**Background**

A manufacturer of metal parts needs floor-mounted six-axis industrial robot arms, with their motors enclosed, to load machines, sort parts and carry light welding tools. It runs the robots itself, and its own fitters repair them between shifts. A separate cabinet already holds six 220 V servo drives, the brake supply and the controller.

**Goals**

- Carry 8 kg, centred 100 mm in front of the tool face.
- Reach 1,360 mm from the base axis to the wrist centre.
- Turn at 150°/s or more on the three main axes, 350°/s on the next two and 500°/s on the last, one axis at a time.
- Travel at least ±150° at the base, 230° at the shoulder, 200° at the elbow, ±180° in forearm roll, ±120° in wrist bend and ±300° at the tool.
- Return to a taught point within ±0.1 mm.
- Hold its pose with the power off, and know its position on restart.
- Let a fitter change any motor without parting the arm's links, then find zero again without measuring instruments.

**Constraints**

- 600 arms a year.
- Mass up to 185 kg.
- Foot within 450 × 650 mm, cabinet plugs included.
- Bolts to the operator's steel floor plate, 16.5 mm thick, tapped M16 at 240 × 320 mm.
- Tool face to ISO 9409-1-40-4-M6.
- 220 V, 3 kW.
- The controller ramps over 0.5 s or more and holds wrist and load to 13 m/s².
- IP54, 0 to 45 °C.
- 24 V, 0.5 A for a gripper valve at the elbow.
- None of the arm's own cables outside it.
- The maker is a machine builder with machining, sheet metal, welding, printing and assembly; regular suppliers cast, forge, mould, extrude, cut gears, heat treat and coat.

# The design

**What the stretched arm asks**

The worst pose is the arm level and straight. I divide the reach into 130 mm from base axis to shoulder, 590 mm of upper arm, and a forearm 627 mm long set 130 mm above the elbow: 130 + 590 + √(627² + 130²) = 1,360 mm. The load's centre then lies 240 mm beyond the wrist, 1.47 m from the shoulder, and asks 8 × 9.81 × 1.47 = 115 N m there. I estimate about 250 N m more from the links.

At the base the load swings at 1.6 m. The 13 m/s² limit allows √(13 / 1.6) = 2.85 rad/s, or 163°/s, whatever the motor can do.

**Getting cables through a turning base**

A motor on the base axis is the simplest drive, but it fills the centre, where the cables should rise. I put the motor beside the axis and use a hollow cycloidal reducer. A 25-tooth pinion drives a 93-tooth gear on the reducer's input, 121:1 in all.

The gear pair must sit on the fast side. Its 0.1 mm of play, at 69.75 mm radius and divided by 32.54, is 0.07 mm at the tool face, 1,500 mm out. After the reducer it would be 2.2 mm.

**One arm beside the shoulder, not two**

A forked upper arm would be stiffer in twist. It would have to straddle 240 mm of shoulder, and its near cheek would block the shoulder motor's way out. I take a single arm on one side and let the reducers' main bearings carry the tilt.

The price is torsion: some 34 kg hangs about 120 mm beside the beam, or 40 N m at rest. An open channel with a screwed lid would twist too easily. The arm is therefore a closed box with 8 mm walls, and the harness lies on its deck under a cover that carries no load. With the base drive at its peak of 690 N m I estimate 50 MPa, against 180 MPa yield for A356-T6. A loaded ramp gives 25, against 60 endured in reversal.

**Where the wrist motors ride**

Motors behind the elbow would balance the forearm, but need long concentric shafts and more bevel gears. I put the wrist-bend and tool motors in the fork. They weigh 0.73 kg each and add 1.46 × 9.81 × 0.465 = 7 N m at the elbow. In return, no cable crosses the last two axes.

Each motor drives a belt, one under each side cover. Bend has a strain-wave unit of 80:1. The tool drive passes along the bend axis, through mitre gears, to a 50:1 unit in the nose. Forearm roll has a belt and a hollow 50:1 unit, 80:1 together.

**Torque, axis by axis**

Motor torque × ratio × efficiency gives the rated figures, unless the reducer's limit is lower. The needs include my estimates of link mass.

- Base: about 50 kg m² × 5.7 rad/s² = 285 N m, of 690 peak.
- Shoulder: about 365 N m to hold, the whole of the 365 rated; about 600 in a ramp, of 1,029 peak.
- Elbow: about 130 N m to hold, of 167.
- Forearm roll: about 20 N m, of 35.
- Wrist bend: about 21 N m, of 26.
- Tool: 15 N m, which holds 8 kg some 190 mm off the axis.

The forearm's crossed-roller bearing takes 258 N m of tilt. I estimate 235 at the acceleration limit.

**Iron below, aluminium above**

Base and turret stay near the first axis, so ductile iron costs little in inertia and gives stiffness. Upper arm, elbow, forearm tube, fork and wrist body are A356, heat treated to T6 before machining.

All are sand cast. At 600 a year die-casting dies are hard to justify, and a steel core could not leave the closed arm. Sand casting asks for 1.2° of draft, 2 to 3 mm of stock on most machined faces, and openings that hold the core and let its sand out. The arm's core is held through two cable windows and a 32 mm hole. The turret's heavy bosses freeze last and could shrink hollow, so the foundry sets risers and chills there, and a first casting is cut up to see that they are sound.

Lids, motor plates and brackets are laser cut. Pulleys are turned from 6061 and their teeth milled. The two base gears are hobbed from 16MnCr5 and case hardened. Gaskets are cut from nitrile sheet. Two thin-walled cable channels at the elbow are moulded in acetal.

**Stops that give before the arm does**

Base, shoulder and elbow have polyurethane buffers on steel pins. The base pin is 18 mm of soft S235. At 690 N m the turret's lug pushes with 690 / 0.184 = 3.75 kN, about 38 mm up: 143 N m, against a full plastic moment of 219. Its skin goes just past yield. In a runaway it bends at about 1,100 N m on the axis, passes 2,000 at most, when the arm has 145 of its 180 MPa, and is replaced.

**A harness that rolls**

Two trunks pass a 40 mm tube in the base and are clipped below and above it, so the twist stays off their plugs. At shoulder and elbow the bundles lie in U-loops that roll round the hubs. There is no room for a thick jacketed cable to bend, so the harness is made of loose, greased ETFE cores in a screen and sleeve. The wrist leads pass a 24 mm sleeve and coil inside the forearm tube.

**Bought parts and sealing**

Motors, reducers, bearings, belts, mitre gears and connectors are bought. Every motor has a 24 V brake and an absolute encoder, and a lithium cell behind a rear lid keeps the turn counts. Face seals close the first four joints, a lip seal runs on the tool flange, and covers sit on gaskets.

**Building and repairing it**

Base, turret and upper arm go together in turn. Elbow and wrist are built on the bench and bolted on. The harness is laid as each link arrives.

For repair, each motor comes out under its own cover; at the base and forearm-roll motors a connector bracket comes out first, and the plugs of each motor in the fork are reached under the opposite cover. Slotted plates tension the belts. For the forearm-roll belt the wrist leads are unplugged, so the belt can pass over them. A shoulder or elbow motor takes its brake with it, and a loose prop can slip, so the joint first goes onto its own stop, where its weight keeps it. The buffer is met about 2° past the software limit, so that limit is lifted and the joint creeps on until it rests there. For the shoulder motor the upper arm lies back; for the elbow motor it stands upright and the forearm hangs down in front. If the motor is dead, a crane sling carries the arm there with the brake freed from the cabinet, and stays on until the joint rests on its buffer. If the brake is stuck, the sling takes the weight where the arm stands, with nobody under it; the motor is drawn, and the crane then brings the joint onto its stop. As the link masses are estimates, the stops must hold twice the stretched arm's load: 730 N m at the shoulder and 260 at the elbow. At the shoulder that is 730 / 0.088 = 8.3 kN, 38 mm up the pin: 315 N m, or 400 MPa in its 20 mm. At the elbow it is 260 / 0.041 = 6.3 kN, 23 mm up, or 190 MPa. Both pins are 42CrMo4, quenched and tempered, which yields at 650 MPa or more. The last three axes lose their brake with the motor or its belt, so there the tool has to come off first. A 4 mm gauge key in paired notches finds zero on four axes; paired dimples mark the other two.

**Check against the brief**

- Payload: to be tested. The shoulder has no continuous margin at full stretch, so long holds there must be limited, and a larger motor fitted if its heat, still to be worked out for 45 °C, is too much.
- Reach: met, 1,360 mm.
- Speed: to be tested. The drives are set for 197, 175, 187, 400, 400 and 600°/s, and the acceleration limit leaves the base 163 and the shoulder 170°/s at full stretch. The forearm-roll and wrist-bend motors must run at 400 / 6 × 80 = 5,300 rpm; their maker has to confirm that, or other motors go in.
- Travel: met, ±170°, 265°, 232°, ±200°, ±135° and ±360°.
- Repeatability: to be tested.
- Holding: to be tested. Every motor has a brake, and the shoulder's must hold 365 / 121 = 3 N m.
- Restart: met by the encoders and their cell. An AA cell of about 2,400 mAh lasts 2,400 / 0.4 mA = 6,000 hours without power, and must be changed in time.
- Repair: met for all six motors, and the belts too; the shoulder or elbow rests on its stop while its motor is out. A shoulder reducer still means taking the arm off.
- Zeroing: needs no instruments, but its accuracy isn't shown. On four axes the key's play has to be limited: 0.01 mm at the shoulder's 94 mm radius is 0.15 mm at the stretched tool face. The dimples of the last two are lined up by eye, so their accuracy is to be tested; if it's poor, they need notches too.
- Mass: met, 164 kg.
- Foot: met, 385 × 578 mm with plugs.
- Floor plate: met; M16 × 35 screws fill its 16.5 mm.
- Tool face: met, with four M6 and a 6 mm pin hole on a 40 mm circle, a 50 mm spigot and a 25 mm recess.
- Supply: 220 V met; 3 kW to be tested, as the motors' ratings add up to 3.2 kW and must not all be drawn at once; the controller has to be set to cap the total.
- IP54 and temperature: to be tested.
- Valve supply: met, 24 V and 0.5 A, fused in the upper arm, with a 2 A socket on the elbow.
- Cables inside: met. There is no air line, so a gripper's hose runs outside.
- Volume: the processes suit 600 a year; not costed.

Other weak spots remain. The forearm bearing has only 9% in hand, on estimated masses: the links must be weighed, and a larger bearing chosen if the tilt then passes 258 N m. The last three axes have software limits but no hard stops. The wrist bend needs a fixed pin, which isn't in the model yet. Forearm roll and tool travel more than a full turn, so a fixed pin won't do there; a trailing stop has yet to be worked out, first for the forearm roll, whose leads a runaway would twist. In a backward runaway the upper arm lands on the turret once its buffer has given; that blow has to be worked out before release, and the stop strengthened if a casting could crack.

design.py (build123d, millimetres) builds the pieces and their assembly, and ends with product, the parts list, where each made piece names the folder of its shop programs. Its other words: bodies: what moves as one, the first standing still; joins: how the copies of a body hold; joints: a tree, each at 0 in the pose drawn; couples: gears, screws, belts and cables; cables: drawn only; order: each copy with the way it comes from, and how far; show: about six seconds of the product at work; stands: false if it is held, hung or bolted down; mounted: what a wall, door or bench holds; yearly: how many are made in a year; spec: the ratings, loads, sizes and flows of such a product; drives: what moves each axis; tools: tool points with their payload; unit: two parts of one bought reducer or screw. Part 1 of 5:

FILE: design.py
"""Six-axis industrial arm with enclosed motors: 8 kg payload, 1360 mm reach."""

import functools
import math
from typing import NamedTuple

from build123d import *


# ---------------------------------------------------------------- Axes
# At zero the upper arm is upright and forearm and flange point along -x. The motor caps are on the near side, -y.
SHOULDER_X, SHOULDER_Z = -130, 470
ARM_LENGTH, ELBOW_OFFSET, FOREARM = 590, 130, 627
POSE = {"J1": 6, "J2": 27.1, "J3": 11.4, "J4": 0, "J5": -96.5, "J6": 0}
RANGE = {"J1": (-170, 170), "J2": (-155, 110), "J3": (-78, 154), "J4": (-200, 200), "J5": (-135, 135), "J6": (-360, 360)}

MOUNT = 16.5  # the robot is bolted to the user's steel floor plate, which is left out like the cabinet

BASE = Pos(0, 0, MOUNT)
TURRET = BASE * Rot(0, 0, POSE["J1"])
ARM = TURRET * Pos(SHOULDER_X, 0, SHOULDER_Z) * Rot(0, POSE["J2"], 0)
ELBOW = ARM * Pos(0, 0, ARM_LENGTH) * Rot(0, POSE["J3"], 0)
FORK = ELBOW * Pos(-FOREARM, 0, ELBOW_OFFSET) * Rot(POSE["J4"], 0, 0)
WRIST = FORK * Rot(0, POSE["J5"], 0)
FLANGE = WRIST * Rot(POSE["J6"], 0, 0)

# ---------------------------------------------------------------- Shop standards
PITCH = {3: 0.5, 4: 0.7, 5: 0.8, 6: 1, 8: 1.25, 10: 1.5, 16: 2}
CLEARANCE = {3: 3.4, 4: 4.5, 5: 5.5, 6: 6.6, 8: 9, 10: 11, 16: 18}
HEAD = {3: 5.5, 4: 7, 5: 8.5, 6: 10, 8: 13, 10: 16, 16: 24}  # ISO 4762; as high as the thread is thick
KEY = {3: 2.5, 4: 3, 5: 4, 6: 5, 8: 6, 10: 8, 16: 14}
SPOT_FACE = {3: 6, 4: 8, 5: 10, 6: 11, 8: 15, 10: 18, 16: 28}
DRILL_POINT, LEAD_IN, DRAFT, BLEND, SMALL_BLEND = 140, 0.5, 1.2, 12, 8
EDGE_LEAD, RING_LEAD = (LEAD_IN, 45), (1.5, 30)  # width and angle to the axis: at any fit, and where an O-ring slides in
GASKET_SHEET, GASKET = 1, 0.8  # free, and squeezed
WASHER, WASHER_THICK = {8: (8.4, 15), 10: (10.5, 18)}, 1.6  # ISO 7092
PILOT_PLAY, SHAFT_PLAY, BEARING_GRIP, SEAT_GRIP, PRESS = 0.04, 0.02, 0.01, 0.02, 0.06
SMALL_BEARING_GRIP, SMALL_SEAT_GRIP = 0.004, 0.005  # k5 and K6: a small C3 bearing keeps 6 um or more of its clearance


# ---------------------------------------------------------------- Work planes, outlines and hole tables
def up(z, x=0, y=0):
    return Plane((x, y, z), (1, 0, 0), (0, 0, 1))


def down(z, x=0, y=0):
    return Plane((x, y, z), (1, 0, 0), (0, 0, -1))


def near(y, x=0, z=0):
    return Plane((x, y, z), (1, 0, 0), (0, -1, 0))


def far(y, x=0, z=0):
    return Plane((x, y, z), (1, 0, 0), (0, 1, 0))


def rear(x, y=0, z=0):
    return Plane((x, y, z), (0, 1, 0), (1, 0, 0))


def front(x, y=0, z=0):
    return Plane((x, y, z), (0, 1, 0), (-1, 0, 0))


def over(plane):
    """The same plane, seen from its other side."""
    return Plane(plane.origin, plane.x_dir, -plane.z_dir)


def moved(plane, u, v, height=0):
    return Plane(plane.from_local_coords((u, v, height)), plane.x_dir, plane.z_dir)


def flipped(spots):
    """The same places or corners, seen from the other side."""
    return [(u, -v, *rest) for u, v, *rest in spots]


def slope(degrees):
    return math.tan(math.radians(degrees))


def polar(radius, degrees):
    return radius * math.cos(math.radians(degrees)), radius * math.sin(math.radians(degrees))


def ring(count, circle, start=0):
    return [polar(circle / 2, start + 360 * k / count) for k in range(count)]


def corners(width, height, u=0, v=0):
    return [(u + a * width / 2, v + b * height / 2) for a, b in ((1, 1), (-1, 1), (-1, -1), (1, -1))]


def facing_up(wire):
    face = Face(wire)
    return face if face.normal_at().Z > 0 else -face


def rounded(points):
    """A polygon through (u, v) or (u, v, corner radius)."""
    turning = sum(a[0] * b[1] - a[1] * b[0] for a, b in zip(points, points[1:] + points[:1]))
    points = points if turning > 0 else points[::-1]
    face = Face(Wire.make_polygon([(p[0], p[1], 0) for p in points]))
    for u, v, radius in (p for p in points if len(p) == 3 and p[2]):
        face = face.fillet_2d(radius, [face.vertices().sort_by_distance((u, v, 0))[0]])
    return face


def oblong(width, height, radius=0, u=0, v=0):
    return rounded([(*p, radius) for p in corners(width, height, u, v)])


def disc(d, u=0, v=0):
    return Face(Wire.make_circle(d / 2, up(0, u, v)))


def slot(length, width, u=0, v=0):
    return lapped([(u + side * (length - width) / 2, v, width / 2) for side in (-1, 1)])


def hexagon(across_flats):
    return rounded(ring(6, across_flats / math.cos(math.pi / 6)))


def lapped(circles, inset=0):
    """The outline of a band laid anticlockwise round circles (u, v, radius); a negative radius hollows it."""
    circles = [(Vector(u, v), radius - inset) for u, v, radius in circles]
    spans = list(zip(circles, circles[1:] + circles[:1]))
    normals = [math.degrees(math.atan2((b - a).Y, (b - a).X) - math.acos((ra - rb) / (b - a).length)) for (a, ra), (b, rb) in spans]
    edges = []
    for k, ((a, ra), (b, rb)) in enumerate(spans):
        start, end = normals[k - 1], normals[k]
        sweep = (end - start) % 360 if ra > 0 else -((start - end) % 360)
        edges.append(Edge.make_three_point_arc(*(a + Vector(polar(ra, start + sweep * f)) for f in (0, 0.5, 1))))
        edges.append(Edge.make_line(a + Vector(polar(ra, end)), b + Vector(polar(rb, end))))
    return facing_up(Wire(edges))


def pad(plane, outline, height, draft=0, mode=Mode.ADD):
    """Extrudes an outline from a plane."""
    solid = Solid.extrude_taper(outline, (0, 0, height), draft) if draft else Solid.extrude(outline, (0, 0, height))
    add(plane * solid, mode=mode)


def pocket(plane, outline, depth):
    pad(plane.offset(-depth), outline, depth, mode=Mode.SUBTRACT)


def turn(plane, profile, mode=Mode.ADD):
    """Revolves corners (radius, height) about a plane's normal."""
    revolve(plane * (Plane.XZ * rounded(profile)), Axis(plane.origin, plane.z_dir), mode=mode)


def barrel(plane, d, start, end, mode=Mode.ADD):
    pad(plane.offset(start), disc(d), end - start, mode=mode)


def trim(plane):
    """Takes off all that stands above a plane."""
    split(bisect_by=plane, keep=Keep.BOTTOM)


@functools.cache
def slab(outline, near_side, far_side, near_edge=0, far_edge=0, draft=DRAFT):
    """A side view (x, z), drawn out with draft to both sides of the parting y = 0, with rounded edges."""
    with BuildPart() as part:
        pad(near(0), rounded(list(outline)), near_side, draft)
        pad(far(0), rounded(flipped(outline)), far_side, draft)
        for end, radius in ((0, near_edge), (-1, far_edge)):
            if radius:
                fillet(part.faces().sort_by(Axis.Y)[end].edges(), radius)
    return part.part


class Holes(NamedTuple):
    """Holes from a plane into the metal. kind: drill, ream, tap, or flat for spot faces and counterbores."""

    plane: Plane
    spots: list
    d: float
    depth: float
    kind: str = "drill"
    through: bool = False
    above: float = 0  # metal that may stand over the plane
    fine: float = 0  # pitch of a fine thread
    point: int = DRILL_POINT

    @property
    def pitch(self):
        return self.fine or PITCH[self.d]

    @property
    def drill(self):
        return round(self.d - {"tap": self.kind == "tap" and self.pitch, "ream": 0.2}.get(self.kind, 0), 2)

    @property
    def drill_depth(self):
        return self.depth + (0 if self.through else {"tap": self.kind == "tap" and 2.5 * self.pitch, "ream": 1}.get(self.kind, 0))


class Seat(NamedTuple):
    """A round seat with a flat floor, from a plane into the metal. cored: the hole that the casting has there."""

    plane: Plane
    d: float
    depth: float
    cored: float
    fit: bool = True
    lead: tuple = EDGE_LEAD


class Slot(NamedTuple):
    """A slot with round ends and a flat floor, along the x of a plane and from it into the metal."""

    plane: Plane
    length: float
    width: float
    depth: float


class Mark(NamedTuple):
    """A zero notch in the rim of a face. With the axis at zero, a 4 mm gauge key drops into it and into its twin on the next link."""

    face: Plane
    rim: float
    toward: tuple
    depth: float = 6

    @property
    def plane(self):
        """On the face at the rim, with x pointing outward."""
        way = Vector(self.toward).normalized()
        return Plane(self.face.origin + way * self.rim, way, self.face.z_dir)


MARK_WIDTH, MARK_REACH = 4, 2.4


def notch(*marks):
    for mark in marks:
        pocket(mark.plane, slot(2 * (MARK_REACH + MARK_WIDTH), MARK_WIDTH, MARK_WIDTH), mark.depth)


def side_view(degrees):
    """A direction about J2, J3 or J5: from +x toward -z, as these joints turn."""
    x, below = polar(1, degrees)
    return x, 0, -below


def drill(*tables):
    for holes in tables:
        radius, core, depth, bottom = holes.d / 2, holes.drill / 2, holes.depth, holes.drill_depth
        profile = [(0, holes.above), (radius, holes.above), (radius, -depth)]
        if holes.through or holes.kind == "flat":
            profile += [(0, -depth)]
        else:
            profile += [(core, -depth), (core, -bottom)] * (bottom > depth) + [(0, -bottom - core / slope(holes.point / 2))]
        hole = Solid.revolve(Plane.XZ * rounded(profile), 360, Axis.Z)
        add([moved(holes.plane, *spot) * hole for spot in holes.spots], mode=Mode.SUBTRACT)


def bore(*seats):
    for seat in seats:
        radius = seat.d / 2
        mouth = [(radius + seat.lead[0], 0), (radius, -seat.lead[0] / slope(seat.lead[1]))] if seat.fit else [(radius, 0)]
        turn(seat.plane, [(0, 0), *mouth, (radius, -seat.depth), (0, -seat.depth)], Mode.SUBTRACT)


def sink(*slots):
    for way in slots:
        pocket(way.plane, slot(way.length, way.width), way.depth)


class Bolts(NamedTuple):
    """Socket screws. plane: the face of the tapped part; grip: from there to the heads, or to their washers."""

    plane: Plane
    spots: list
    d: int
    length: int
    grip: float
    washer: float = 0

    def tapped(self, through=0):
        depth = through or math.ceil(self.length - self.grip + 1.5 * PITCH[self.d])
        return Holes(self.plane, self.spots, self.d, depth, "tap", bool(through))

    def clear(self, thick=0):
        """The holes in the clamped part, from the joint face."""
        return Holes(over(self.plane), flipped(self.spots), CLEARANCE[self.d], thick or self.grip, through=True)

    def sunk(self, above):
        """Spot faces or counterbores under the heads."""
        return Holes(self.plane.offset(self.grip + above), self.spots, SPOT_FACE[self.d], above, "flat")

    def on(self, plane):
        """The same screws, for a part that is drawn on another plane."""
        return self._replace(plane=plane)


class Stop(NamedTuple):
    """Hard stop of an axis: a solid polyurethane buffer on a steel pin, which is pressed into a reamed socket.."""

    seat: Plane
    d: float
    length: float
    pin: float = 20

    def face(self, stock):
        return Seat(self.seat.offset(stock), self.d + 2, stock, 0, False)

    def socket(self):
        return Holes(self.seat, [(0, 0)], self.pin, STOP_SOCKET + 1, "ream")


# Each pin holds its drive's peak. In a runaway it bends, takes up the overrun and is replaced.
# That of J1 is the weakest link, 18 thick and of soft steel: it gives at 1100 N m on the axis and passes 2000 at most, when the upper arm has 145 of its 180 MPa.
# It takes the 290 J of full speed and reach in 48 degrees of bend, 10 of J1. That of J2 takes 165 J in 8 degrees; the 55 J of J3 stay in its buffer.
# The buffers are met 0.6 degrees past the limits of J1, and about 2 past those of J2 and J3.
STOP_SOCKET, STOP_HEAD, STOP_GRIP, BUFFER_PLAY = 30, (25, 3), 0.035, 0.2


# ---------------------------------------------------------------- Bought motors and reducers, all
class Motor(NamedTuple):
    """An AC servo motor with brake and encoder. Its face is z = 0, its shaft points up and its sockets to +y."""

    name: str
    frame: int
    circle: int
    screw: int
    flange: int
    pilot: int
    pilot_height: int
    shaft: int
    shaft_length: int
    key: int
    lengths: tuple  # stator, brake, encoder
    grams: tuple  # stator, rotor, brake, encoder

    def bolts(self, length):
        return Bolts(down(0), ring(4, self.circle, 45), self.screw, length, self.flange)

    def sockets(self):
        """For the power plug and the encoder plug; their cables leave toward the shaft end."""
        level = self.lengths[2] / 2 - sum(self.lengths)
        return [Plane((x, self.frame / 2 - PLUG_LEDGE, level), (0, 0, 1), (0, 1, 0)) for x in (-7, 7)]

    def shaft_bolt(self):
        return Bolts(up(self.shaft_length), [(0, 0)], 5, 20, 10)

    def ring_seat(self, plane):
        """For the O-ring round the pilot, which keeps the grease in."""
        return Seat(over(plane), self.pilot + 2 * PILOT_RING_SEAT[0], PILOT_RING_SEAT[1], self.pilot - 2 * IRON_STOCK, False)


class Cycloidal(NamedTuple):
    """A two-stage cycloidal reducer. The seat face of its flange is z = 0, and its output points up."""

    name: str
    flange: tuple  # diameter, height
    spigot: tuple
    body: tuple
    output: tuple
    bore: int
    case_screws: tuple  # count, circle, thread, length
    output_screws: tuple  # count, circle, thread, length, grip
    dowel: int
    ratio: float
    grams: tuple  # case, output, input

    def case_bolts(self, seat):
        count, circle, d, length = self.case_screws
        return Bolts(seat, ring(count, circle, 180 / count), d, length, self.flange[1])

    def output_bolts(self, seat):
        count, circle, d, length, grip = self.output_screws
        return Bolts(seat.offset(self.output[1]), ring(count, circle), d, length, grip)

    def dowel_spot(self):
        return polar(self.output_screws[1] / 2, 180 / self.output_screws[0])

    def dowel_slot(self, face):
        """In the casting that lies on the output's face; it points at the axis."""
        spot, width = face.from_local_coords((*self.dowel_spot(), 0)), self.dowel + DOWEL_PLAY
        return Slot(Plane(spot, spot - face.origin, -face.z_dir), width + DOWEL_TRAVEL, width, DOWEL_LENGTH / 2 + 0.5)

    def o_rings(self):
        """Bore and level of the ring on the spigot, and of the one in the output's face."""
        return (self.spigot[0] - 2 * O_RING_GROOVE[1], -self.spigot[1] / 2), (self.output_screws[1] - self.output_screws[2] - 12, self.output[1] - O_RING_GROOVE[1] + O_RING / 2)


SERVO_1200 = Motor("AC servo motor 100 frame 220 V 1200 W 3.8 N m, shaft oil seal, 24 V brake, 17-bit absolute encoder, thermal protector", 100, 115, 8, 10, 95, 5, 19, 45, 6, (105, 33, 26), (3000, 1200, 1000, 300))
SERVO_750 = Motor("AC servo motor 80 frame 220 V 750 W 2.4 N m, shaft oil seal, 24 V brake, 17-bit absolute encoder, thermal protector", 80, 90, 6, 8, 70, 3, 19, 35, 6, (75, 30, 24), (1600, 650, 650, 200))
SERVO_200 = Motor("AC servo motor 60 frame 220 V 200 W 0.64 N m, 24 V brake, 17-bit absolute encoder, thermal protector", 60, 70, 5, 7, 50, 3, 14, 30, 5, (52, 26, 22), (580, 220, 300, 100))
SERVO_150 = Motor("AC servo motor 40 frame 220 V 150 W 0.48 N m, 24 V brake, 17-bit absolute encoder, thermal protector", 40, 46, 4, 6, 30, 3, 8, 25, 3, (62, 25, 20), (390, 130, 150, 60))
J1_REDUCER = Cycloidal("hollow cycloidal reducer 50C, 490 N m, ratio 32.54", (222, 24), (193, 13), (186, 50), (147, 58), 50, (8, 208, 10, 40), (9, 120, 10, 35, 18), 8, 32.54, (7200, 6700, 700))
J2_REDUCER = Cycloidal("cycloidal reducer 42N, 412 N m, ratio 121", (159, 20), (130, 12), (130, 42), (118, 50), 31, (16, 145, 6, 30), (9, 90, 10, 30, 16), 8, 121, (2700, 3600, 180))
J3_REDUCER = Cycloidal("cycloidal reducer 20E, 167 N m, ratio 121", (145, 18), (124, 12), (116, 40), (100, 48), 31, (16, 134, 6, 30), (8, 76, 8, 25, 14), 6, 121, (2200, 2500, 150))
O_RING, O_RING_GROOVE, DOWEL_LENGTH, RUNNING_GAP = 2, (2.7, 1.5), 16, 0.1
DOWEL_PLAY, DOWEL_TRAVEL = 0.06, 2  # an output is centred by its spigot alone; its dowel only clocks it, in a radial slot
PILOT_RING, PILOT_RING_SEAT = 1.5, (2, 1.15)
PLUG, PLUG_NOSE, ENCODER_NOSE, PLUG_GRIP, PLUG_LEDGE, PLUG_OUTLET = (19, 12, 14), (12, 8, 4), (10, 9), 0.01, 8, 11  # the encoder's nose is round, with a flat
J1_INPUT = dict(flange=90, under=14, top=23, end=50, inside=30)
# Strain-wave units: seat face z = 0, output upward.
WAVE_25 = dict(flange=110, thick=17, spigot=74, output=85, face=32, shaft=35, bore=29, tail=-32, key=6)
WAVE_17 = dict(flange=79, thick=7, spigot=63, body=17, back=56, tail=-14, output=48, face=23, circle=71)  # the cup unit, 37 long from tail to face
WAVE_RATIOS = {"J4": 50, "J5": 80, "J6": 50}

# ---------------------------------------------------------------- Base
FOOT, FOOT_CORNER, FOOT_THICK, BASE_PARTING = 382, 48, 20, 14
FOOT_HOLE_NEAR, FOOT_HOLE_FAR, FOOT_RELIEF = 120, 160, (116, 6)  # the foot stands on its corners
DRUM, DRUM_TOP, DRUM_WALL = 328, 250, 13
FLOOR_LID, FLOOR_LID_THICK, FLOOR_LID_SEAT = 340, 3, down(10)
BOX_WIDTH, BOX_TOP, BOX_REAR, BOX_WALL = 184, 229, 260, 8
DATUM_PAD, DATUM_FACE = (80, 100), near(-FOOT / 2 - 3)  # its length and middle; the foot is lined up by its face
IRON_STOCK, STOCK, COVER_STOCK = 3, 2.5, 2
J1_SEAT = down(239)
SHELF_TOP, SHELF_UNDER, SHELF_WEB = 185, 163, (168, 180)
CABLE_TUBE, CABLE_TUBE_BORE, CABLE_TUBE_COLLAR, CABLE_TUBE_SEAT, CABLE_TUBE_TOP = 48, 40, 56, 177, 305
DUST_SEALS, DUST_SEAT, SEAL_SQUEEZE = {"J1": 318, "J2": 180, "J3": 152, "J4": 116}, 4, 0.8
DRAIN_ANGLE, DRAIN_LEVEL, DRAIN_PORT, DRAIN_RIB = 100, 172, 40, 20  # the grease way from under J1 to the drum's far side
CLIP_POST, CLIP_POST_FACE, CLIP_WIDTH, CLIP_BAND, CLIP_TAB, CLIP_REACH = (32, 14), down(93, 116), 12, 2.5, 1.6, 17
PANEL = rear(BOX_REAR, 0, 121.5)
PANEL_SIZE, PANEL_THICK, PANEL_OPENING = (174, 210), 4, (140, 180)
SOCKET_SPOTS, SOCKET_CUT, SOCKET_HOLES = [(-40, -37), (40, -37)], (35, 86), (32, 103)  # heavy connectors, size 16B
SOCKET_FLANGE, SOCKET_HEIGHT, SOCKET_INSERT, HOOD, HOOD_TOP, HOOD_HEIGHT, HOOD_PINS, HOOD_PIN = (43, 113), 28, 14, (43, 93), (40, 62), 92, (49, 40), 8
GLAND_THREAD = Holes(up(HOOD_HEIGHT), [(0, 0)], 25, 11, "tap", fine=1.5)
CODING_PIN, CODING = (5, 12), {"power": corners(27, 77.5)[::2], "signal": corners(27, 77.5)[1::2]}  # each hood goes on its own socket only
BATTERY_AT, BATTERY_OPENING, BATTERY_LID, LID_THICK = 62, (88, 40), (110, 58), 2
BATTERY_BOARD, BATTERY_BOARD_HOLES, BOARD_THICK, BOARD_HOLE, STUD, SPACER = (84, 36), corners(75, 27), 1.6, 3.2, (3, 15), (6, 6)

FOOT_BOLTS = Bolts(up(0), corners(2 * FOOT_HOLE_NEAR, 2 * FOOT_HOLE_FAR), 16, 35, FOOT_THICK - 1.5)
# Four eyebolts DIN 580 M10 (eye 45, collar 25, shank 17; 230 kg each) go into the foot's second holes, under their 16 mm mouths. The folded robot hangs on them from a spreader.
# Their shanks end inside the foot
LIFTING_HOLES = Holes(down(0), corners(2 * FOOT_HOLE_FAR, 2 * FOOT_HOLE_NEAR), 10, FOOT_THICK + 1, "tap", True)
LIFTING_FACES = [Holes(up(FOOT_THICK), LIFTING_HOLES.spots, d, depth, "flat") for d, depth in ((26, 1.5), (16, 2.5))]
RELIEF_SIDES = [Plane((*polar(FOOT / 2, a), FOOT_RELIEF[1]), (*polar(1, a), 0), (0, 0, -1)) for a in (90, 180, 270)]
CARRIER_BOLTS = J1_REDUCER.output_bolts(J1_SEAT)
CARRIER_SLOT = J1_REDUCER.dowel_slot(CARRIER_BOLTS.plane)
J1_STOP, STOP_BOSS = Stop(up(BOX_TOP - 1.5, 184), 32, 48, 18), 44
J1_STOP_FACE = J1_STOP.face(5)
BASE_MARK = Mark(up(DRUM_TOP), DRUM / 2, (0, 1, 0))
J1_DRAIN = Holes(Plane((*polar(DRUM / 2, DRAIN_ANGLE), DRAIN_LEVEL), z_dir=(*polar(1, DRAIN_ANGLE), 0)), [(0, 0)], 10, 10, "tap", fine=1)
J1_DRAIN_FACE = Holes(J1_DRAIN.plane.offset(2), J1_DRAIN.spots, 16, 2, "flat")
J1_DRAIN_WAY = Holes(J1_DRAIN.plane, J1_DRAIN.spots, 9, DRUM / 2 - DRAIN_PORT + 2, point=118)
J1_DRAIN_PORT = Holes(up(SHELF_TOP - 4), [polar(DRAIN_PORT, DRAIN_ANGLE)], 8, SHELF_TOP - 4 - DRAIN_LEVEL)
CLIP_BOLTS = Bolts(CLIP_POST_FACE, [(8, 0), (-8, 0)], 5, 8, CLIP_TAB)
EARTH_STUD, EARTH_TAG = Plane((*polar(40, -20), SHELF_UNDER), (*polar(1, -20), 0), (0, 0, -1)), (10, 16, 0.8)  # width, reach and thickness of its terminal
LOCK_WASHER = (10, 0.6)  # diameter and thickness
EARTH_BOLT = Bolts(EARTH_STUD, [(0, 0)], 5, 8, EARTH_TAG[2] + LOCK_WASHER[1])
FLOOR_LID_BOLTS = Bolts(FLOOR_LID_SEAT, ring(6, 326, 30), 5, 12, GASKET + FLOOR_LID_THICK)
PANEL_BOLTS = Bolts(PANEL, [(u, v) for u in (-79, 79) for v in (-95, 0, 95)], 5, 12, GASKET + PANEL_THICK)
PANEL_FACE = PANEL.offset(GASKET + PANEL_THICK)
SOCKET_BOLTS = Bolts(PANEL_FACE, [spot for at in SOCKET_SPOTS for spot in corners(*SOCKET_HOLES, *at)], 4, 8, 4)
LID_SEAT = moved(PANEL_FACE, 0, BATTERY_AT)
LID_BOLTS = Bolts(LID_SEAT, corners(99, 44), 4, 8, GASKET + LID_THICK)
BATTERY_SEAT = over(LID_SEAT.offset(GASKET - SPACER[1]))
BASE_SEATS = [
    Seat(up(SHELF_TOP), J1_REDUCER.output[0], 4, 0),
    Seat(up(SHELF_TOP - 4), CABLE_TUBE_COLLAR + 1, 4, CABLE_TUBE_BORE, False),
    Seat(up(CABLE_TUBE_SEAT), CABLE_TUBE, CABLE_TUBE_SEAT - SHELF_UNDER, CABLE_TUBE_BORE),
    Seat(up(DRUM_TOP), DUST_SEALS["J1"], DUST_SEAT, DRUM - 2 * DRUM_WALL),
]
BASE_HOLES = [
    FOOT_BOLTS.clear(FOOT_THICK + 1), LIFTING_HOLES, FOOT_BOLTS.sunk(1.5), CARRIER_BOLTS.clear(), J1_DRAIN_PORT,
    J1_STOP.socket(), PANEL_BOLTS.tapped(), FLOOR_LID_BOLTS.tapped(), EARTH_BOLT.tapped(),
    CLIP_BOLTS.tapped(), J1_DRAIN_FACE, J1_DRAIN_WAY, J1_DRAIN, *LIFTING_FACES,
]

# ---------------------------------------------------------------- Turret
PLATE_UNDER, PLATE_TOP, PLATE_CROWN, TURRET_WALL, TURRET_FLOOR, GEAR_ROOF, SKIRT = 251.5, 292, 297, 9, 293, 281, 236
LUG, LUG_WIDTH = ((-188, 256, 3), (-150, 256, 3), (-150, 282, 3), (-188, 282, 3)), 28
J2_AXIS = far(0, SHOULDER_X, SHOULDER_Z)
SHOULDER, SHOULDER_MOUTH, SHOULDER_BORE, CAP_SEAT = 190, 119, 174, -32
PEDESTAL, PEDESTAL_FAR = ((-198, 408, 20), (-134, 348, 30), (-134, 284), (-10, 284), (-10, 470), (-130, 470, 20)), 100
PEDESTAL_ROOM = ((-186, 409, 12), (-125, 352, 38), (-125, TURRET_FLOOR, 6), (-19, TURRET_FLOOR), (-19, 443), (-130, 443, 12))
POCKET = ((-30, 284), (160, 284), (190, 322, 70), (190, 540), (-30, 540))
POCKET_ROOM = ((-21, TURRET_FLOOR, 16), (155, TURRET_FLOOR, 16), (181, 325, 61), (181, 540), (-21, 540))
POCKET_HALF, POCKET_EDGE, POCKET_TILT, POCKET_LIP = 86, 24, 24, 11
POCKET_RIM = Plane(Pos(74, 0, 428) * Rot(0, POCKET_TILT, 0))
POCKET_OPENING = [(-96, -70, 30), (106, -70, 30), (106, 54, 12), (-96, 54, 8)]
GREASE_BOSS, GREASE_BOSS_TOP = (-8, -124), 368
POCKET_SEAT = (260, 200, 25, 14)  # what is faced for the cover
ACCESSORY_PAD, PAD_SIZE = near(-98, 76, 323), (72, 48)
GEAR_MODULE, PINION_TEETH, WHEEL_TEETH, BACKLASH = 1.5, 25, 93, 0.1
WHEEL_SEAT, WHEEL_WIDTH, WHEEL_BORE, WHEEL_HUB = up(262), 14, 60, (66, 17)
PINION_WIDTH, PINION_HUB, PINION_AT, HUB_FILLET = 17, (30, 31), 261, 0.8  # its lower face is flush with the shaft's end
PINION_ROOM, PINION_POCKET, END_WASHER = (78, 259), (48, 253), (5.3, 25, 1.5)  # cored, and milled: diameter and floor
J1_MOTOR = down(296, GEAR_MODULE * (PINION_TEETH + WHEEL_TEETH) / 2)
J1_MOTOR_PAD = 88
CENTRE_BEARING, CENTRE_BEARING_AT, CENTRE_SEAL, CENTRE_BOSS_TOP = (60, 78, 10), 279, (48, 70, 8), 302
J2_SEAT, MOTOR_WALL = J2_AXIS.offset(76), 24
J2_MOTOR = Plane(J2_SEAT.offset(-MOTOR_WALL).origin, (1, 0, 0), (0, 1, 0))
J2_DUCT, DUCT, DUCT_BAY = (36, 86), 26, (polar(91, 80), 26, 80)  # cable way past the reducer's flange, and the bay where it turns into the loop
DUCT_LANES, GROMMET_THICK, GROMMET_GRIP, GROMMET_SLIT = ((40.5, 82), (35, 91.5)), 6, 0.4, 1.5
# The duct runs through a closed boss. In its mouth the grommet lies on a shoulder, and a plate with two screws squeezes it by a sixth onto the cables.
DUCT_MOUTH = Plane(moved(J2_MOTOR, *J2_DUCT).origin, side_view(math.degrees(math.atan2(J2_DUCT[1], J2_DUCT[0])) + 90), (0, -1, 0))
GROMMET_SEAT, GROMMET_PLATE_THICK, GROMMET_OPENING = Seat(DUCT_MOUTH, 32, 5, DUCT, False), 2, 24
GROMMET_BOLTS = Bolts(DUCT_MOUTH, ring(2, 44), 4, 10, GROMMET_PLATE_THICK)
DUCT_BOSS = [circle for spot in GROMMET_BOLTS.spots for circle in ((*spot, 7), (0, 0, 22))]
POWER_TRUNK, SIGNAL_TRUNK, ARM_POWER, ARM_SIGNAL, MOTOR_LEAD, WRIST_LEAD, BRANCH = 12, 10, 8, 7, 6, 4.5, 3  # the bundles' diameters
# A post stands out of the pocket's near wall. On its slanted end two clips hold the trunks, between the J1 tube and the junctions
TRUNK_POST, TRUNK_POST_AT, TRUNK_POST_LENGTH, TRUNK_POST_SLANT = (16, 30), (8, 335), 56, 30
TRUNK_POST_FACE = Plane(Pos(TRUNK_POST_AT[0], -35, 341) * Rot(-TRUNK_POST_SLANT, 0, 0) * Rot(0, 0, -90))  # u up the slant
GUARD_THICK, GUARD_GRIP, GUARD_RIM = 1, 0.1, 158  # a plastic ring over the J2 case screws, on which the loop rolls

WHEEL_BOLTS = Bolts(WHEEL_SEAT, ring(6, 78), 5, 16, 8.5)
J1_CASE_BOLTS, J2_CASE_BOLTS = J1_REDUCER.case_bolts(J1_SEAT), J2_REDUCER.case_bolts(J2_SEAT)
J1_MOTOR_BOLTS, J2_MOTOR_BOLTS = SERVO_750.bolts(20).on(over(J1_MOTOR)), SERVO_1200.bolts(20).on(over(J2_MOTOR))
TURRET_CLIP_BOLTS = CLIP_BOLTS.on(TRUNK_POST_FACE)
J2_STOP = Stop(moved(J2_AXIS, *polar(146, 67.5), PEDESTAL_FAR + 2), 52, J1_STOP.length)
PINION_BOLT = Bolts(down(PINION_AT, J1_MOTOR.origin.X), [(0, 0)], 5, 10, END_WASHER[2])
J1_FILL = Holes(up(GREASE_BOSS_TOP - 2), [GREASE_BOSS], 10, 10, "tap", fine=1)
J2_FILL = Holes(over(J2_MOTOR), [(0, 57.5)], 10, 10, "tap", True, fine=1)
BRACKET_THICK, BRACKET_TAB, TAB_CORNER = 2, 19, (5, 12)  # the tab's corners are cut off, to clear the cover's columns
BRACKET_BOLTS = Bolts(up(0), [(-22, -13), (22, -13)], 4, 10, BRACKET_THICK)
BRACKET_FACE = Plane((0, BRACKET_THICK, 0), (1, 0, 0), (0, 1, 0))  # the leg, v down along it
JUNCTION_LENGTH, JUNCTION_AT, JUNCTION_SCREWS = 26, 20, [(0, -7), (0, 7)]
PLUG_SHELL, PLUG_LENGTH, PLUG_GAP, LATCH = 1.2, 14, 1, (3.4, 10, 2.5)  # what stands out of the header; the latch's width, length and height
SADDLE, SADDLE_WIDTH, SADDLE_THICK, SADDLE_ROOM, SADDLE_HOLES = 46, 12, 1.5, (21, 9), [(-18, 0), (18, 0)]
SADDLE_PAD, LEAD_PAD, CLINCH_NUT = (18, 2.5), (9.5, 2.5), (5.4, 0.9, 7.9, 2)  # width and thickness; shank and body


class Plug(NamedTuple):
    """A latching crimp plug with two rows of contacts.."""

    pitch: float
    poles: int

    @property
    def size(self):
        return 2 * self.pitch + PLUG_SHELL, self.poles / 2 * self.pitch + PLUG_SHELL


# A motor's lead has one small plug, an arm bundle three and a trunk two large ones. They are threaded one behind the other:
# the small power plug is 19 across its corners and latch, in the J2 duct of 26 and the J4 sleeve of 24; the large one 33, in the J1 tube of 40.
POWER_PLUG, SIGNAL_PLUG, POWER_TRUNK_PLUG, SIGNAL_TRUNK_PLUG = Plug(4.2, 6), Plug(2.5, 8), Plug(4.2, 14), Plug(2.5, 18)


class Junction(NamedTuple):
    """A header on a bracket. arm and leads: column and row of the plugs in its end."""

    at: float
    width: float
    plug: Plug
    arm: list
    leads: list
    tops: tuple = ()
    trunk: Plug = None

    @property
    def row(self):
        return self.plug.size[1] + LATCH[2] + PLUG_GAP

    @property
    def height(self):
        return math.ceil(self.row * (1 + max(row for _, row in self.leads)))

    def port(self, column, row=0):
        """Across the header, and over the bracket."""
        return column * (self.plug.size[0] + PLUG_GAP), PLUG_GAP + self.plug.size[1] / 2 + row * self.row


class Bracket(NamedTuple):
    """An angle for a power and a signal junction, and for saddles. saddles: where they lie across its leg.."""

    plane: Plane
    width: float
    leg: float
    junctions: tuple
    saddles: tuple

    @property
    def saddle_seats(self):
        return [moved(BRACKET_FACE, u, self.leg - 8) for u in self.saddles]

    @property
    def saddle_bolts(self):
        return Bolts(BRACKET_FACE, [(u + hole, self.leg - 8) for u in self.saddles for hole, _ in SADDLE_HOLES], 4, 6, SADDLE_THICK)

    @property
    def junction_bolts(self):
        return Bolts(over(BRACKET_FACE), flipped([(junction.at, JUNCTION_AT + v) for junction in self.junctions for _, v in JUNCTION_SCREWS]), 3, 8, BRACKET_THICK)

    def clinch_holes(self):
        return Holes(BRACKET_FACE, self.saddle_bolts.spots, CLINCH_NUT[0], BRACKET_THICK, through=True)


TURRET_PORTS = [(column, 0) for column in (-1, 0, 1)], [(1, 1), (-1, 1)]
TURRET_JUNCTIONS = Junction(-15, 33, POWER_PLUG, *TURRET_PORTS, trunk=POWER_TRUNK_PLUG), Junction(16.5, 26, SIGNAL_PLUG, *TURRET_PORTS, trunk=SIGNAL_TRUNK_PLUG)
TURRET_BRACKET = Bracket(Plane(POCKET_RIM.from_local_coords((-57, 49.5)), -POCKET_RIM.x_dir, POCKET_RIM.z_dir), 64, 100, TURRET_JUNCTIONS, (0,))
J2_MARK_ANGLE = 141
TURRET_MARKS = [Mark(down(PLATE_UNDER), DRUM / 2, BASE_MARK.toward), Mark(J2_AXIS.offset(SHOULDER_MOUTH), SHOULDER / 2 - 0.8, side_view(J2_MARK_ANGLE))]
RIM_DIMPLES = [Holes(Plane((*polar(DRUM / 2, a), 257), z_dir=(*polar(1, a), 0)), [(0, 0)], 3, 2, "flat") for a in (198, 202, 206, 210)]

# ---------------------------------------------------------------- Upper arm
ARM_SHOULDER_FACE, ARM_ELBOW_FACE, ELBOW_BARREL = 120.5, 66.5, 158
ARM_ROWS = [(0, 91, 124), (85, 80, 122), (160, 70, 113), (250, 62, 101), (340, 59, 89), (430, 61, 78), (510, 68, 70), (ARM_LENGTH, 75, 69)]  # along, half width, inner face
ARM_CHAMFER, ARM_WALL, ARM_TILT, ARM_LIP = 8, 8, 6.2, 15
ARM_RIM = Plane((0, 181, 0), (0, -polar(1, ARM_TILT)[1], polar(1, ARM_TILT)[0]), (0, *polar(1, ARM_TILT)))  # u up the arm, v = x
# Between its hubs the arm is a closed box: a deck shuts it just under the cover, and the harness lies on the deck.
# J1's peak of 690 N m stresses it to 50 MPa with the arm stretched, and a ramp with full load to 25; sand-cast A356-T6 endures 60 reversed, and yields at 180.
DECK, DECK_PADS, ARM_BOX, ARM_COVE = ARM_RIM.offset(-7), ARM_RIM.offset(-5.5), (76, 535), 5
CORE_HOLE, CORE_HOLE_AT = 32, 364  # with the two windows it carries the box's core, and lets its sand out
ROOF_RAMP, ROOF_UNDER_RIM, PORT_HEIGHT, TROUGH_CORNER = (50, 20), 1, 15, 5  # a roof runs out into the deck: length and drop
SADDLES_AT, SADDLE_PAD_SIZE, IO_BOARD, IO_BOARD_AT, ARM_EARTH_AT = (188, 308, 412), (16, 50), (64, 24), (256, 26), (250, -26)
IO_BOARD_HOLES = corners(56, 0)[:2]
J3_SEAT = far(16)


class Hub(NamedTuple):
    """An end of the arm: a cup on the reducer's output, inside a milled trough for the harness loop. All."""

    axis: Plane
    reducer: Cycloidal
    seat: float
    outside: float
    trough: tuple  # inner and outer diameter
    floor: float
    roof: float  # the unbroken ring of metal behind the trough, which joins the cup to the beam
    ports: list  # the harness leaves through the trough's outer wall, into the box: start, heading, width and length of each opening
    window: list  # and comes up through the deck, well away from the hub

    @property
    def bolts(self):
        return self.reducer.output_bolts(self.axis.offset(self.seat))._replace(washer=WASHER_THICK)

    @property
    def face(self):
        return self.seat + self.reducer.output[1]

    @property
    def cup(self):
        return self.reducer.output[0] - 8

    def seats(self):
        return [Seat(over(self.axis.offset(self.face - 4)), self.reducer.output[0], 4, 0), Seat(self.bolts.plane.offset(self.bolts.grip + STOCK), self.cup, STOCK, 0, False)]

    def cup_wall(self):
        top = self.floor + self.roof + 5
        return Seat(self.axis.offset(top), self.cup, top - self.face - self.bolts.grip - STOCK, self.cup - 2 * COVER_STOCK, False)

    def trough_section(self, stock=0):
        inner, outer, floor = self.trough[0] / 2 + stock, self.trough[1] / 2 - stock, self.floor - stock
        return [(inner, self.face - 12), (outer, self.face - 12), (outer, floor, TROUGH_CORNER - stock), (inner, floor, TROUGH_CORNER - stock)]

    def drain(self):
        return Holes(self.bolts.plane.offset(self.bolts.grip), [(0, 0)], 10, self.bolts.grip, "tap", True, fine=1)

    def dowel_slot(self):
        return self.reducer.dowel_slot(self.bolts.plane)


SHOULDER_HUB = Hub(far(0), J2_REDUCER, J2_SEAT.origin.Y, SHOULDER - 2, (130, 172), 161, 16, [((45, -62), 233, 22, 58)], [(116, 9, 14), (150, 0, 14)])
ELBOW_HUB = Hub(far(0, 0, ARM_LENGTH), J3_REDUCER, J3_SEAT.origin.Y, ELBOW_BARREL, (114, 146), 100, 14, [((side * 20, 60), 90, 24, 34) for side in (1, -1)], [(464, 0, 16), (486, 0, 20)])


class Liner(NamedTuple):
    """A moulded acetal channel in which one leg of each J3 loop lies. Its bore is pressed on, and a peg sets its gap, where the bundles leave.."""

    seat: Plane
    bore: float
    outside: float
    heights: tuple  # inner and outer wall
    gap: tuple  # angle, and width
    peg: tuple

    @property
    def gap_plane(self):
        return Plane((*polar(self.bore / 2 + LINER_WALL + 1, self.gap[0]), 0), (*polar(1, self.gap[0] + 90), 0), (*polar(1, self.gap[0]), 0))

    @property
    def gap_outline(self):
        half, top = self.gap[1] / 2, self.heights[1] + 1
        return rounded([(-half - top * slope(5), top), (-half, LINER_SILL, 4), (half, LINER_SILL, 4), (half + top * slope(5), top)])


# The rims of the two liners face each other 1 apart, so neither can leave its peg, and the loops' bends press each onto its seat.
LINER_WALL, LINER_BAND, LINER_DRAFT, LINER_SILL, LINER_PEG = 1.5, 3, 0.6, 2.5, (3, 3)  # the band at the bore's mouth has no draft
ARM_LINER = Liner(over(ELBOW_HUB.axis.offset(ELBOW_HUB.floor)), ELBOW_HUB.trough[0], ELBOW_HUB.trough[1] - 0.4, (ELBOW_HUB.floor - ARM_ELBOW_FACE,) * 2, (-90, 66), (sum(ELBOW_HUB.trough) / 4, 0))
ELBOW_LINER = Liner(J3_SEAT.offset(J3_REDUCER.flange[1] + J3_REDUCER.case_screws[2]), J3_REDUCER.body[0], DUST_SEALS["J3"] - 6.8, (16, 25.5), (-68, 66), J3_REDUCER.case_bolts(J3_SEAT).spots[0])
LINER_PEG_HOLE = Holes(ARM_LINER.seat, [ARM_LINER.peg], LINER_PEG[0] + 0.5, LINER_PEG[1] + 1)
ARM_SADDLES = [Plane(DECK_PADS.from_local_coords((u, 0)), DECK_PADS.y_dir, DECK_PADS.z_dir) for u in SADDLES_AT]
ARM_SADDLE_BOLTS = [Bolts(plane, SADDLE_HOLES, 4, 8, SADDLE_THICK) for plane in ARM_SADDLES]
IO_SEAT = moved(DECK_PADS, *IO_BOARD_AT)
IO_BOLTS = Bolts(IO_SEAT, IO_BOARD_HOLES, 3, 8, BOARD_THICK)
ARM_EARTH = moved(DECK_PADS, *ARM_EARTH_AT)
DECK_BOSSES = [(*SADDLE_PAD_SIZE, 4, u, 0) for u in SADDLES_AT] + [(14, 14, 4, IO_BOARD_AT[0] + u, IO_BOARD_AT[1]) for u, _ in IO_BOARD_HOLES] + [(20, 16, 4, *ARM_EARTH_AT)]
J3_MARK_ANGLE, MARK_FLAT = 168, (0.8, 4)  # a narrow flat on the rim at each of the arm's notches: depth and width
ARM_MARKS = [Mark(over(hub.axis.offset(face)), hub.outside / 2, side_view(angle), 8) for hub, face, angle in ((SHOULDER_HUB, ARM_SHOULDER_FACE, J2_MARK_ANGLE), (ELBOW_HUB, ARM_ELBOW_FACE, J3_MARK_ANGLE))]

# ---------------------------------------------------------------- Elbow
ELBOW_MOUTH, ELBOW_BORE, ELBOW_CAP_SEAT, ELBOW_CAP_BASE, ELBOW_WALL = 65, 149, -100, 152, 6
J4_AXIS = front(0, 0, ELBOW_OFFSET)
NOSE, COLLAR, ELBOW_REAR, ELBOW_HALF, NOSE_CONE = 126, 122, 80, 62, 32
ELBOW_SECTION = [(0, -50), (40, -49, 4), (ELBOW_HALF, -30, 4), (ELBOW_HALF, 69, 6), (50, 82, 6), (0, 83)]  # half of it: y, and height over J4
ELBOW_INSIDE = [(0, -43), (38, -43, 4), (56, -27, 4), (56, 66.5, 4), (47, 76.5, 4), (0, 77.5)]
NECK = ((-22, 40), (52, 40), (ELBOW_REAR + 10, 98), (ELBOW_REAR + 10, 130), (-22, 130))
NECK_ROOM = ((-15, 40), (44, 40), (68, 78, 8), (68, 130), (-15, 130))
WEB, WEB_HALF, WEB_THICK = ((-118, 96), (-78, 0), (0, 0), (0, 96)), 38, 16
WEB_RECESS = [(-94, 81, 5), (-71, 27, 5), (-10, 81, 5)]
ELBOW_OPENING = [(-49, -16, 8), (49, -16, 8), (49, 76.5, 17), (-49, 76.5, 17)]
J3_MOTOR = Plane(J3_SEAT.offset(-MOTOR_WALL).origin, (-1, 0, 0), (0, 1, 0))
J4_SEAT, NOSE_BORE, NOSE_WALL = J4_AXIS.offset(103), 112, 14
TOP_PAD, TOP_PAD_SIZE = up(ELBOW_OFFSET + 88, -7), (156, 38, 12)  # for the user's socket and valves, and the plug over the J4 belt
LOOP_WINDOW = (62, 19, 6, 16, 46)  # from the J3 loops up into the neck
BELT_PITCH, BELT_WIDTH, BELT_BACK, PITCH_LINE, GROOVE = 5, 9, 1.7, 0.57, (3.2, 2.2)  # HTD 5M
PULLEY_TEETH_WIDTH, PULLEY_FLANGE, PULLEY_BOSS = 10.5, 1.5, 1
J4_TEETH, WRIST_TEETH, J4_CENTRES, J4_PLATE_THICK, WRIST_PLATE_THICK = (20, 32), 18, 44, 5, 4
J4_MOTOR = Plane((-56, 0, ELBOW_OFFSET + J4_CENTRES), (0, 0, 1), (-1, 0, 0))
J4_PLATE = [(-31, -46, 4), (23, -46, 4), (30, -37, 4), (30, 37, 4), (23, 46, 4), (-31, 46, 4)]
J4_POST, J4_POST_FACE = (45, 13, 6), (67, 97, 25, -2)
J4_BELT = J4_MOTOR.offset(23.5)

SLOT_TRAVEL, PULLEY_SCREW, PINION_SCREW = 3, (3, 5), (5, 5)

J3_CASE_BOLTS, J3_MOTOR_BOLTS = J3_REDUCER.case_bolts(J3_SEAT), SERVO_750.bolts(16).on(over(J3_MOTOR))
J3_FILL = Holes(over(J3_MOTOR), [(50, 0)], 10, 10, "tap", True, fine=1)
J3_STOP_ANGLE, J3_STOP_FOOT = -128, (76, 24, 4, -56, -73)  # both flanks of the arm meet it; its foot fills the top of the web's far recess
J3_STOP = Stop(moved(far(ELBOW_HALF - 0.5), *polar(104, J3_STOP_ANGLE)), 40, 29)
J4_CASE_BOLTS = Bolts(J4_SEAT, ring(12, 102), 4, 25, WAVE_25["thick"])
J4_MOTOR_BOLTS = SERVO_200.bolts(12).on(over(J4_MOTOR))
J4_PLATE_BOLTS = Bolts(over(J4_MOTOR.offset(J4_PLATE_THICK)), corners(36, 78), 5, 12, J4_PLATE_THICK)
ELBOW_JUNCTIONS = (
    Junction(19.5, 54, POWER_PLUG, [(0, 0), (1, 0), (2, 0)], [(-1, 0), (-2, 0)], (-1, 1.5)),
    Junction(-27.5, 38, SIGNAL_PLUG, [(0, 0), (-1, 0), (-2, 0)], [(1, 0), (2, 0)], (-1.5, 0, 1.5)),
)
ELBOW_BRACKET = Bracket(rear(ELBOW_REAR, 0, ELBOW_OFFSET - 11.5), 93, 90, ELBOW_JUNCTIONS, (23.5, -23.5))
# Through the belt plug a hook holds the J4 belt open while the motor comes in, and a spring balance then pulls the motor up its slots.
BELT_PLUG = Holes(TOP_PAD, [(-61, 0)], 25, 11, "tap", True, fine=1.5)
USER_SOCKET = Holes(TOP_PAD, [(63, 0)], 16, 11, "tap", True, fine=1.5)
USER_SEAT = moved(TOP_PAD, *USER_SOCKET.spots[0])
VALVE_HOLES = Holes(TOP_PAD, corners(50, 20), 5, 6, "tap")
ELBOW_MARKS = [Mark(far(ELBOW_MOUTH), ELBOW_BARREL / 2 + 0.4, side_view(J3_MARK_ANGLE)), Mark(J4_AXIS.offset(NOSE), COLLAR / 2 + 0.4, (0, 1, 0))]

# ---------------------------------------------------------------- Forearm and wrist
TUBE, TUBE_BORE, TUBE_FLANGE, TUBE_SPIGOT, TUBE_PLAY = 96, 84, 11, (92, 3), 0.1
RING_GAP, RING_THICK, RING_RECESS, FORK_REAR, FORK_FLANGE = 1, 20, 8, 227, 15
TUBE_LENGTH = FOREARM - FORK_REAR - NOSE - RING_GAP - RING_THICK
RING_SEAT = front(FOREARM - NOSE - RING_GAP)
SLEEVE, SLEEVE_BORE, SLEEVE_COLLAR, SLEEVE_LENGTH = 27.5, 24, (32, 3), 71
COMB_SHEET, COMB, COMB_WINDOW, COMB_SPOTS, COMB_HOLE, COMB_SLIT = 3, 2.4, (36, 30), corners(10, 48, 3), 4.1, 1.5  # free and squeezed
FORK_NEAR, FORK_FAR, SLOT_HALF, SLOT_FLOOR = -54, 74, 44, 111
NEAR_OUTLINE = [(0, 0, 55), (75, -250, -202), (130, -20, 30), (201, -32, 14), (201, 32, 14), (130, 20, 30), (75, 250, -202)]
FAR_OUTLINE = [(0, 0, 48.5), (75, -250, -202), (130, -20, 30), (201, -35, 14), (201, 35, 14), (130, 20, 30), (75, 250, -202)]
WRIST_BARREL, WRIST_HALF, WRIST_NOSE, WRIST_NOSE_END = (106, 97), 42.5, 84, 95
WRIST_RING, WRIST_RING_THICK, TOOL_FLANGE, TOOL_FACE, TOOL_NECK = 78, 24, 64, 140, 18.5
WRIST_RING_SUNK, J5_BODY_ROOM, J5_BOSS = 9, 1.5, 62  # how deep the ring lies in the nose; the room round the J5 reducer in the wrist body, and the boss behind it
MOTOR_ROOM, MOTOR_WINDOW, MOTOR_RECESS, WRIST_PLATE = (118, 207, 84), 58, (46, 80), (42, 78)
PLUG_BAYS = [(38, 64, 4, 186), (40, 64, 4, 138.5)]  # the windows are higher at each motor's tail, so that its plugs lift off and come out
CHEEK_POCKET = (62, 52, 12, 82)
J5_MOTOR = Plane((185, FORK_FAR - 4, 0), (1, 0, 0), (0, 1, 0))
J6_MOTOR = near(FORK_NEAR + 10, 140)
MOTOR_SEATS = [(J5_MOTOR, FORK_FAR - J5_MOTOR.origin.Y), (J6_MOTOR, J6_MOTOR.origin.Y - FORK_NEAR)]
J5_SEAT, J6_SEAT = near(52), front(WRIST_RING_SUNK - WRIST_NOSE_END)
J5_BELT, J6_BELT = far(88.75), near(-62.75)
WRIST_BEARING, SHAFT_BEARING, SHAFT_SEAL, TOOL_SEAL = (50, 65, 7), (10, 22, 6), (10, 18, 4), (55, 63, 5)
INPUT_SEAT, INPUT_BEARING, INPUT_BEARING_AT = far(J5_SEAT.origin.Y + WAVE_17["thick"]), (8, 22, 11), 10  # it takes the J5 belt's pull and the wave generator's thrust
INPUT_FLANGE, INPUT_BOSS, INPUT_WEB, INPUT_NOSE, INPUT_LIP = 4, (63, 11), 7.2, 30, (19, 1.2)


class Circlip(NamedTuple):
    """A retaining ring, and its groove in a bore or on a shaft.."""

    name: str
    seat: float
    groove: float
    thick: float
    band: float
    lug: float

    @property
    def width(self):
        return self.thick + 0.1

    def cut(self, plane):
        """The groove runs up from this plane."""
        turn(plane.offset(self.width / 2), oblong_points(*sorted((self.seat - self.groove / 2, self.groove / 2)), self.width), Mode.SUBTRACT)


# Each ring of the input bearing stands between a shoulder and a circlip, so the generator is held both ways.
BORE_CLIP, SHAFT_CLIP = Circlip("DIN 472 22 x 1", INPUT_BEARING[1], 23, 1, 2.5, 4.2), Circlip("DIN 471 8 x 0.8", INPUT_BEARING[0], 7.6, 0.8, 1.5, 3.2)
BORE_CLIP_SEAT, SHAFT_CLIP_SEAT = down(INPUT_BEARING_AT), up(INPUT_BEARING_AT + INPUT_BEARING[2])  # over the housing's seat
HUB_PILOT, HUB_INSIDE, HUB_OUTSIDE, HUB_RIM = 34, 15.5, 12.5, 54
MITRE_TEETH, MITRE_BACK, MITRE_FACE, MITRE_HUB = 20, 25, 6, 20
SHAFT_END, SHAFT_COLLAR, SHAFT_ENDS, SHAFT_KEYS, SMALL_KEY = 8, 13, (12, 69), (18.5, 62), (10, 3, 2.2)  # key: length, width, floor over the axis
HUB_SEATS = [near(-WRIST_HALF), front(-WRIST_HALF)]
ISO_FLANGE = dict(circle=40, thread=6, pin=6, recess=25, spigot=50, depth=6)  # ISO 9409-1-40-4-M6

RING_BOLTS = Bolts(RING_SEAT.offset(RING_RECESS), ring(12, 60), 5, 16, RING_THICK - RING_RECESS - TUBE_SPIGOT[1] - GASKET)
TUBE_BOLTS = [Bolts(plane, ring(12, 109, 15), 5, 20, TUBE_FLANGE) for plane in (RING_SEAT.offset(RING_THICK), rear(FORK_REAR))]
TUBE_DOWEL, TUBE_DOWEL_SPOT = (5, 12), [(54.5, 0)]
J5_CASE_BOLTS = Bolts(over(J5_SEAT), ring(12, WAVE_17["circle"], 15), 3, 16, WAVE_17["thick"] + INPUT_FLANGE)
J5_OUTPUT_BOLTS = Bolts(J5_SEAT.offset(WAVE_17["face"]), ring(6, 24, 30), 5, 16, 7)
J6_CASE_BOLTS = Bolts(J6_SEAT.offset(-WAVE_17["thick"]), ring(12, WAVE_17["circle"], 15), 3, 40, WAVE_17["thick"] + WRIST_RING_THICK)
TOOL_BOLTS = Bolts(J6_SEAT.offset(WAVE_17["face"]), ring(8, ISO_FLANGE["circle"], 22.5), 3, 25, 19)
HUB_BOLTS = [Bolts(plane, ring(6, 41, 30), 3, 16, 9) for plane in HUB_SEATS]
WRIST_MOTOR_BOLTS = [SERVO_150.bolts(10).on(over(plane)) for plane in (J5_MOTOR, J6_MOTOR)]
WRIST_PLATE_BOLTS = [Bolts(plane, [(0, 34), (0, -34)], 4, 12, WRIST_PLATE_THICK) for plane in (J5_MOTOR, J6_MOTOR)]
J6_HUB_SCREW = 64  # from the wrist centre; a key reaches it through the upper plug's hole
WRIST_PLUGS = [Holes(plane(side * WRIST_NOSE / 2, -J6_HUB_SCREW), [(0, 0)], 5, 16, "tap", True, 1) for plane, side in ((up, 1), (down, -1))]  # fill and vent of the J6 reducer
GEAR_PLUGS = [Holes(Plane(Vector(side_view(a)) * sum(WRIST_BARREL) / 4, (0, 1, 0), side_view(a)), [(0, 0)], 6, 9, "tap", True, 1) for a in (-40, 40)]  # fill and vent of the mitre gears' chamber
RING_MARK = Mark(down(0), COLLAR / 2, (1, 0, 0))  # on the far side with the dowel, in line with the housing's at J4 = 0
# The marks of J5 and J6 are pairs of drilled dimples, side by side across the joint.
DIMPLE, J5_MARK_ANGLE = (3, 1.5), -90


def dimple(centre, toward, radius):
    return Holes(Plane(Vector(centre) + Vector(toward) * radius, z_dir=toward), [(0, 0)], *DIMPLE, above=1)


FORK_MARK, WRIST_MARK = dimple((0, SLOT_HALF + 5, 0), side_view(J5_MARK_ANGLE), 49.8), dimple((0, WRIST_HALF - 4, 0), side_view(J5_MARK_ANGLE), 48.7)
WRIST_RING_MARK, FLANGE_MARK = dimple((0, 0, WRIST_RING_THICK - 4), (1, 0, 0), WRIST_RING / 2), dimple((0, 0, WRIST_RING_THICK + 5), (1, 0, 0), TOOL_FLANGE / 2)


# ---------------------------------------------------------------- Covers
NOTCH_DRAFT = 2.5


class Cover(NamedTuple):
    """A cast cover on its gasket. outside, inside: rows of (height, circles, inset). Its screws sit on ledges in notches."""

    seat: Plane
    outside: list
    inside: list
    spots: list
    d: int
    length: int
    ledge: float
    dome: list = []
    smooth: bool = False
    crown: tuple = ()  # a round boss on the origin: radius at its foot and top, and height

    @property
    def height(self):
        return max(row[0] for row in self.outside + self.dome)

    @property
    def notch(self):
        return SPOT_FACE[self.d] / 2 + 1

    @property
    def columns(self):
        return [(spot, self.notch + 3.5) for spot in self.spots]

    @property
    def bolts(self):
        return Bolts(self.seat, self.spots, self.d, self.length, self.ledge + GASKET)

    @property
    def place(self):
        return self.seat.offset(GASKET).location

    def holes(self):
        return [Holes(down(0), flipped(self.spots), CLEARANCE[self.d], self.ledge + 1.5, through=True), Holes(up(self.ledge + 1.5), self.spots, SPOT_FACE[self.d], 1.5, "flat")]


def rounded_box(length, width, radius, u=0, v=0):
    return [(*p, radius) for p in corners(length - 2 * radius, width - 2 * radius, u, v)]


def teardrop(nose, tail, half):
    return [(0, 0, nose), (tail - 10, 10 - half, 10), (tail - 10, half - 10, 10)]


CAP_BASE = [(0, 0, 94), (48, -144, 22), (68, -136, 22)]
CAP_WAIST = [(0, 0, 87), (46, -125, 20), (63, -118, 20)]
CAP_FACE = [(0, 0, 72), (44, -107, 16), (55, -102, 16)]
SHOULDER_CAP = Cover(near(CAP_SEAT, SHOULDER_X, SHOULDER_Z), [(0, CAP_BASE, 0), (46, CAP_WAIST, 0), (87, CAP_FACE, 0)], [(0, CAP_BASE, 6), (46, CAP_WAIST, 5), (82, CAP_FACE, 3)], [(-86, 0), (56, 65), (-22, -100), (81, -118)], 5, 20, 9, smooth=True)
ELBOW_CAP_RIM = [(0, 0, ELBOW_CAP_BASE / 2)]
ELBOW_CAP = Cover(near(ELBOW_CAP_SEAT), [(0, ELBOW_CAP_RIM, 0), (22, ELBOW_CAP_RIM, 5), (43, ELBOW_CAP_RIM, 15)], [(0, ELBOW_CAP_RIM, 6), (22, ELBOW_CAP_RIM, 9.5), (38.5, ELBOW_CAP_RIM, 17)], ring(4, 137), 5, 20, 9, smooth=True)
POCKET_LID = rounded_box(236, 166, 24, 7)
TURRET_COVER = Cover(POCKET_RIM, [(0, POCKET_LID, 0), (26, POCKET_LID, 1.5), (30, POCKET_LID, 5.5)], [(0, POCKET_LID, 6), (25.5, POCKET_LID, 7.5)], corners(210, 140, 7), 5, 20, 9)
ELBOW_LID = [(37, 58, 24), (-37, 58, 24), (-49, -33, 12), (49, -33, 12)]
ELBOW_COVER = Cover(rear(ELBOW_REAR, 0, ELBOW_OFFSET), [(0, ELBOW_LID, 0), (14, ELBOW_LID, 1), (16, ELBOW_LID, 3)], [(0, ELBOW_LID, 5), (12, ELBOW_LID, 5.5)], [(side * y, z) for side in (1, -1) for y, z in ((53, -37), (55, 10), (55, 56))], 4, 16, 7)
ARM_LID = [(0, 0, 91), (337, -1406, -1350), (594, 0, 74), (337, 1406, -1350)]
ARM_COVER = Cover(ARM_RIM, [(0, ARM_LID, 0), (6, ARM_LID, 1), (12, ARM_LID, 18)], [(0, ARM_LID, 6), (7, ARM_LID, 14.5)], [(-84, 0)] + [(u, side * v) for u, v in ((0, 84), (115, 67), (226, 53), (337, 49), (438, 53), (545, 62), (641, 47)) for side in (1, -1)], 4, 12, 5)
NEAR_LID = [(min(u, 197), v, radius) for u, v, radius in NEAR_OUTLINE]
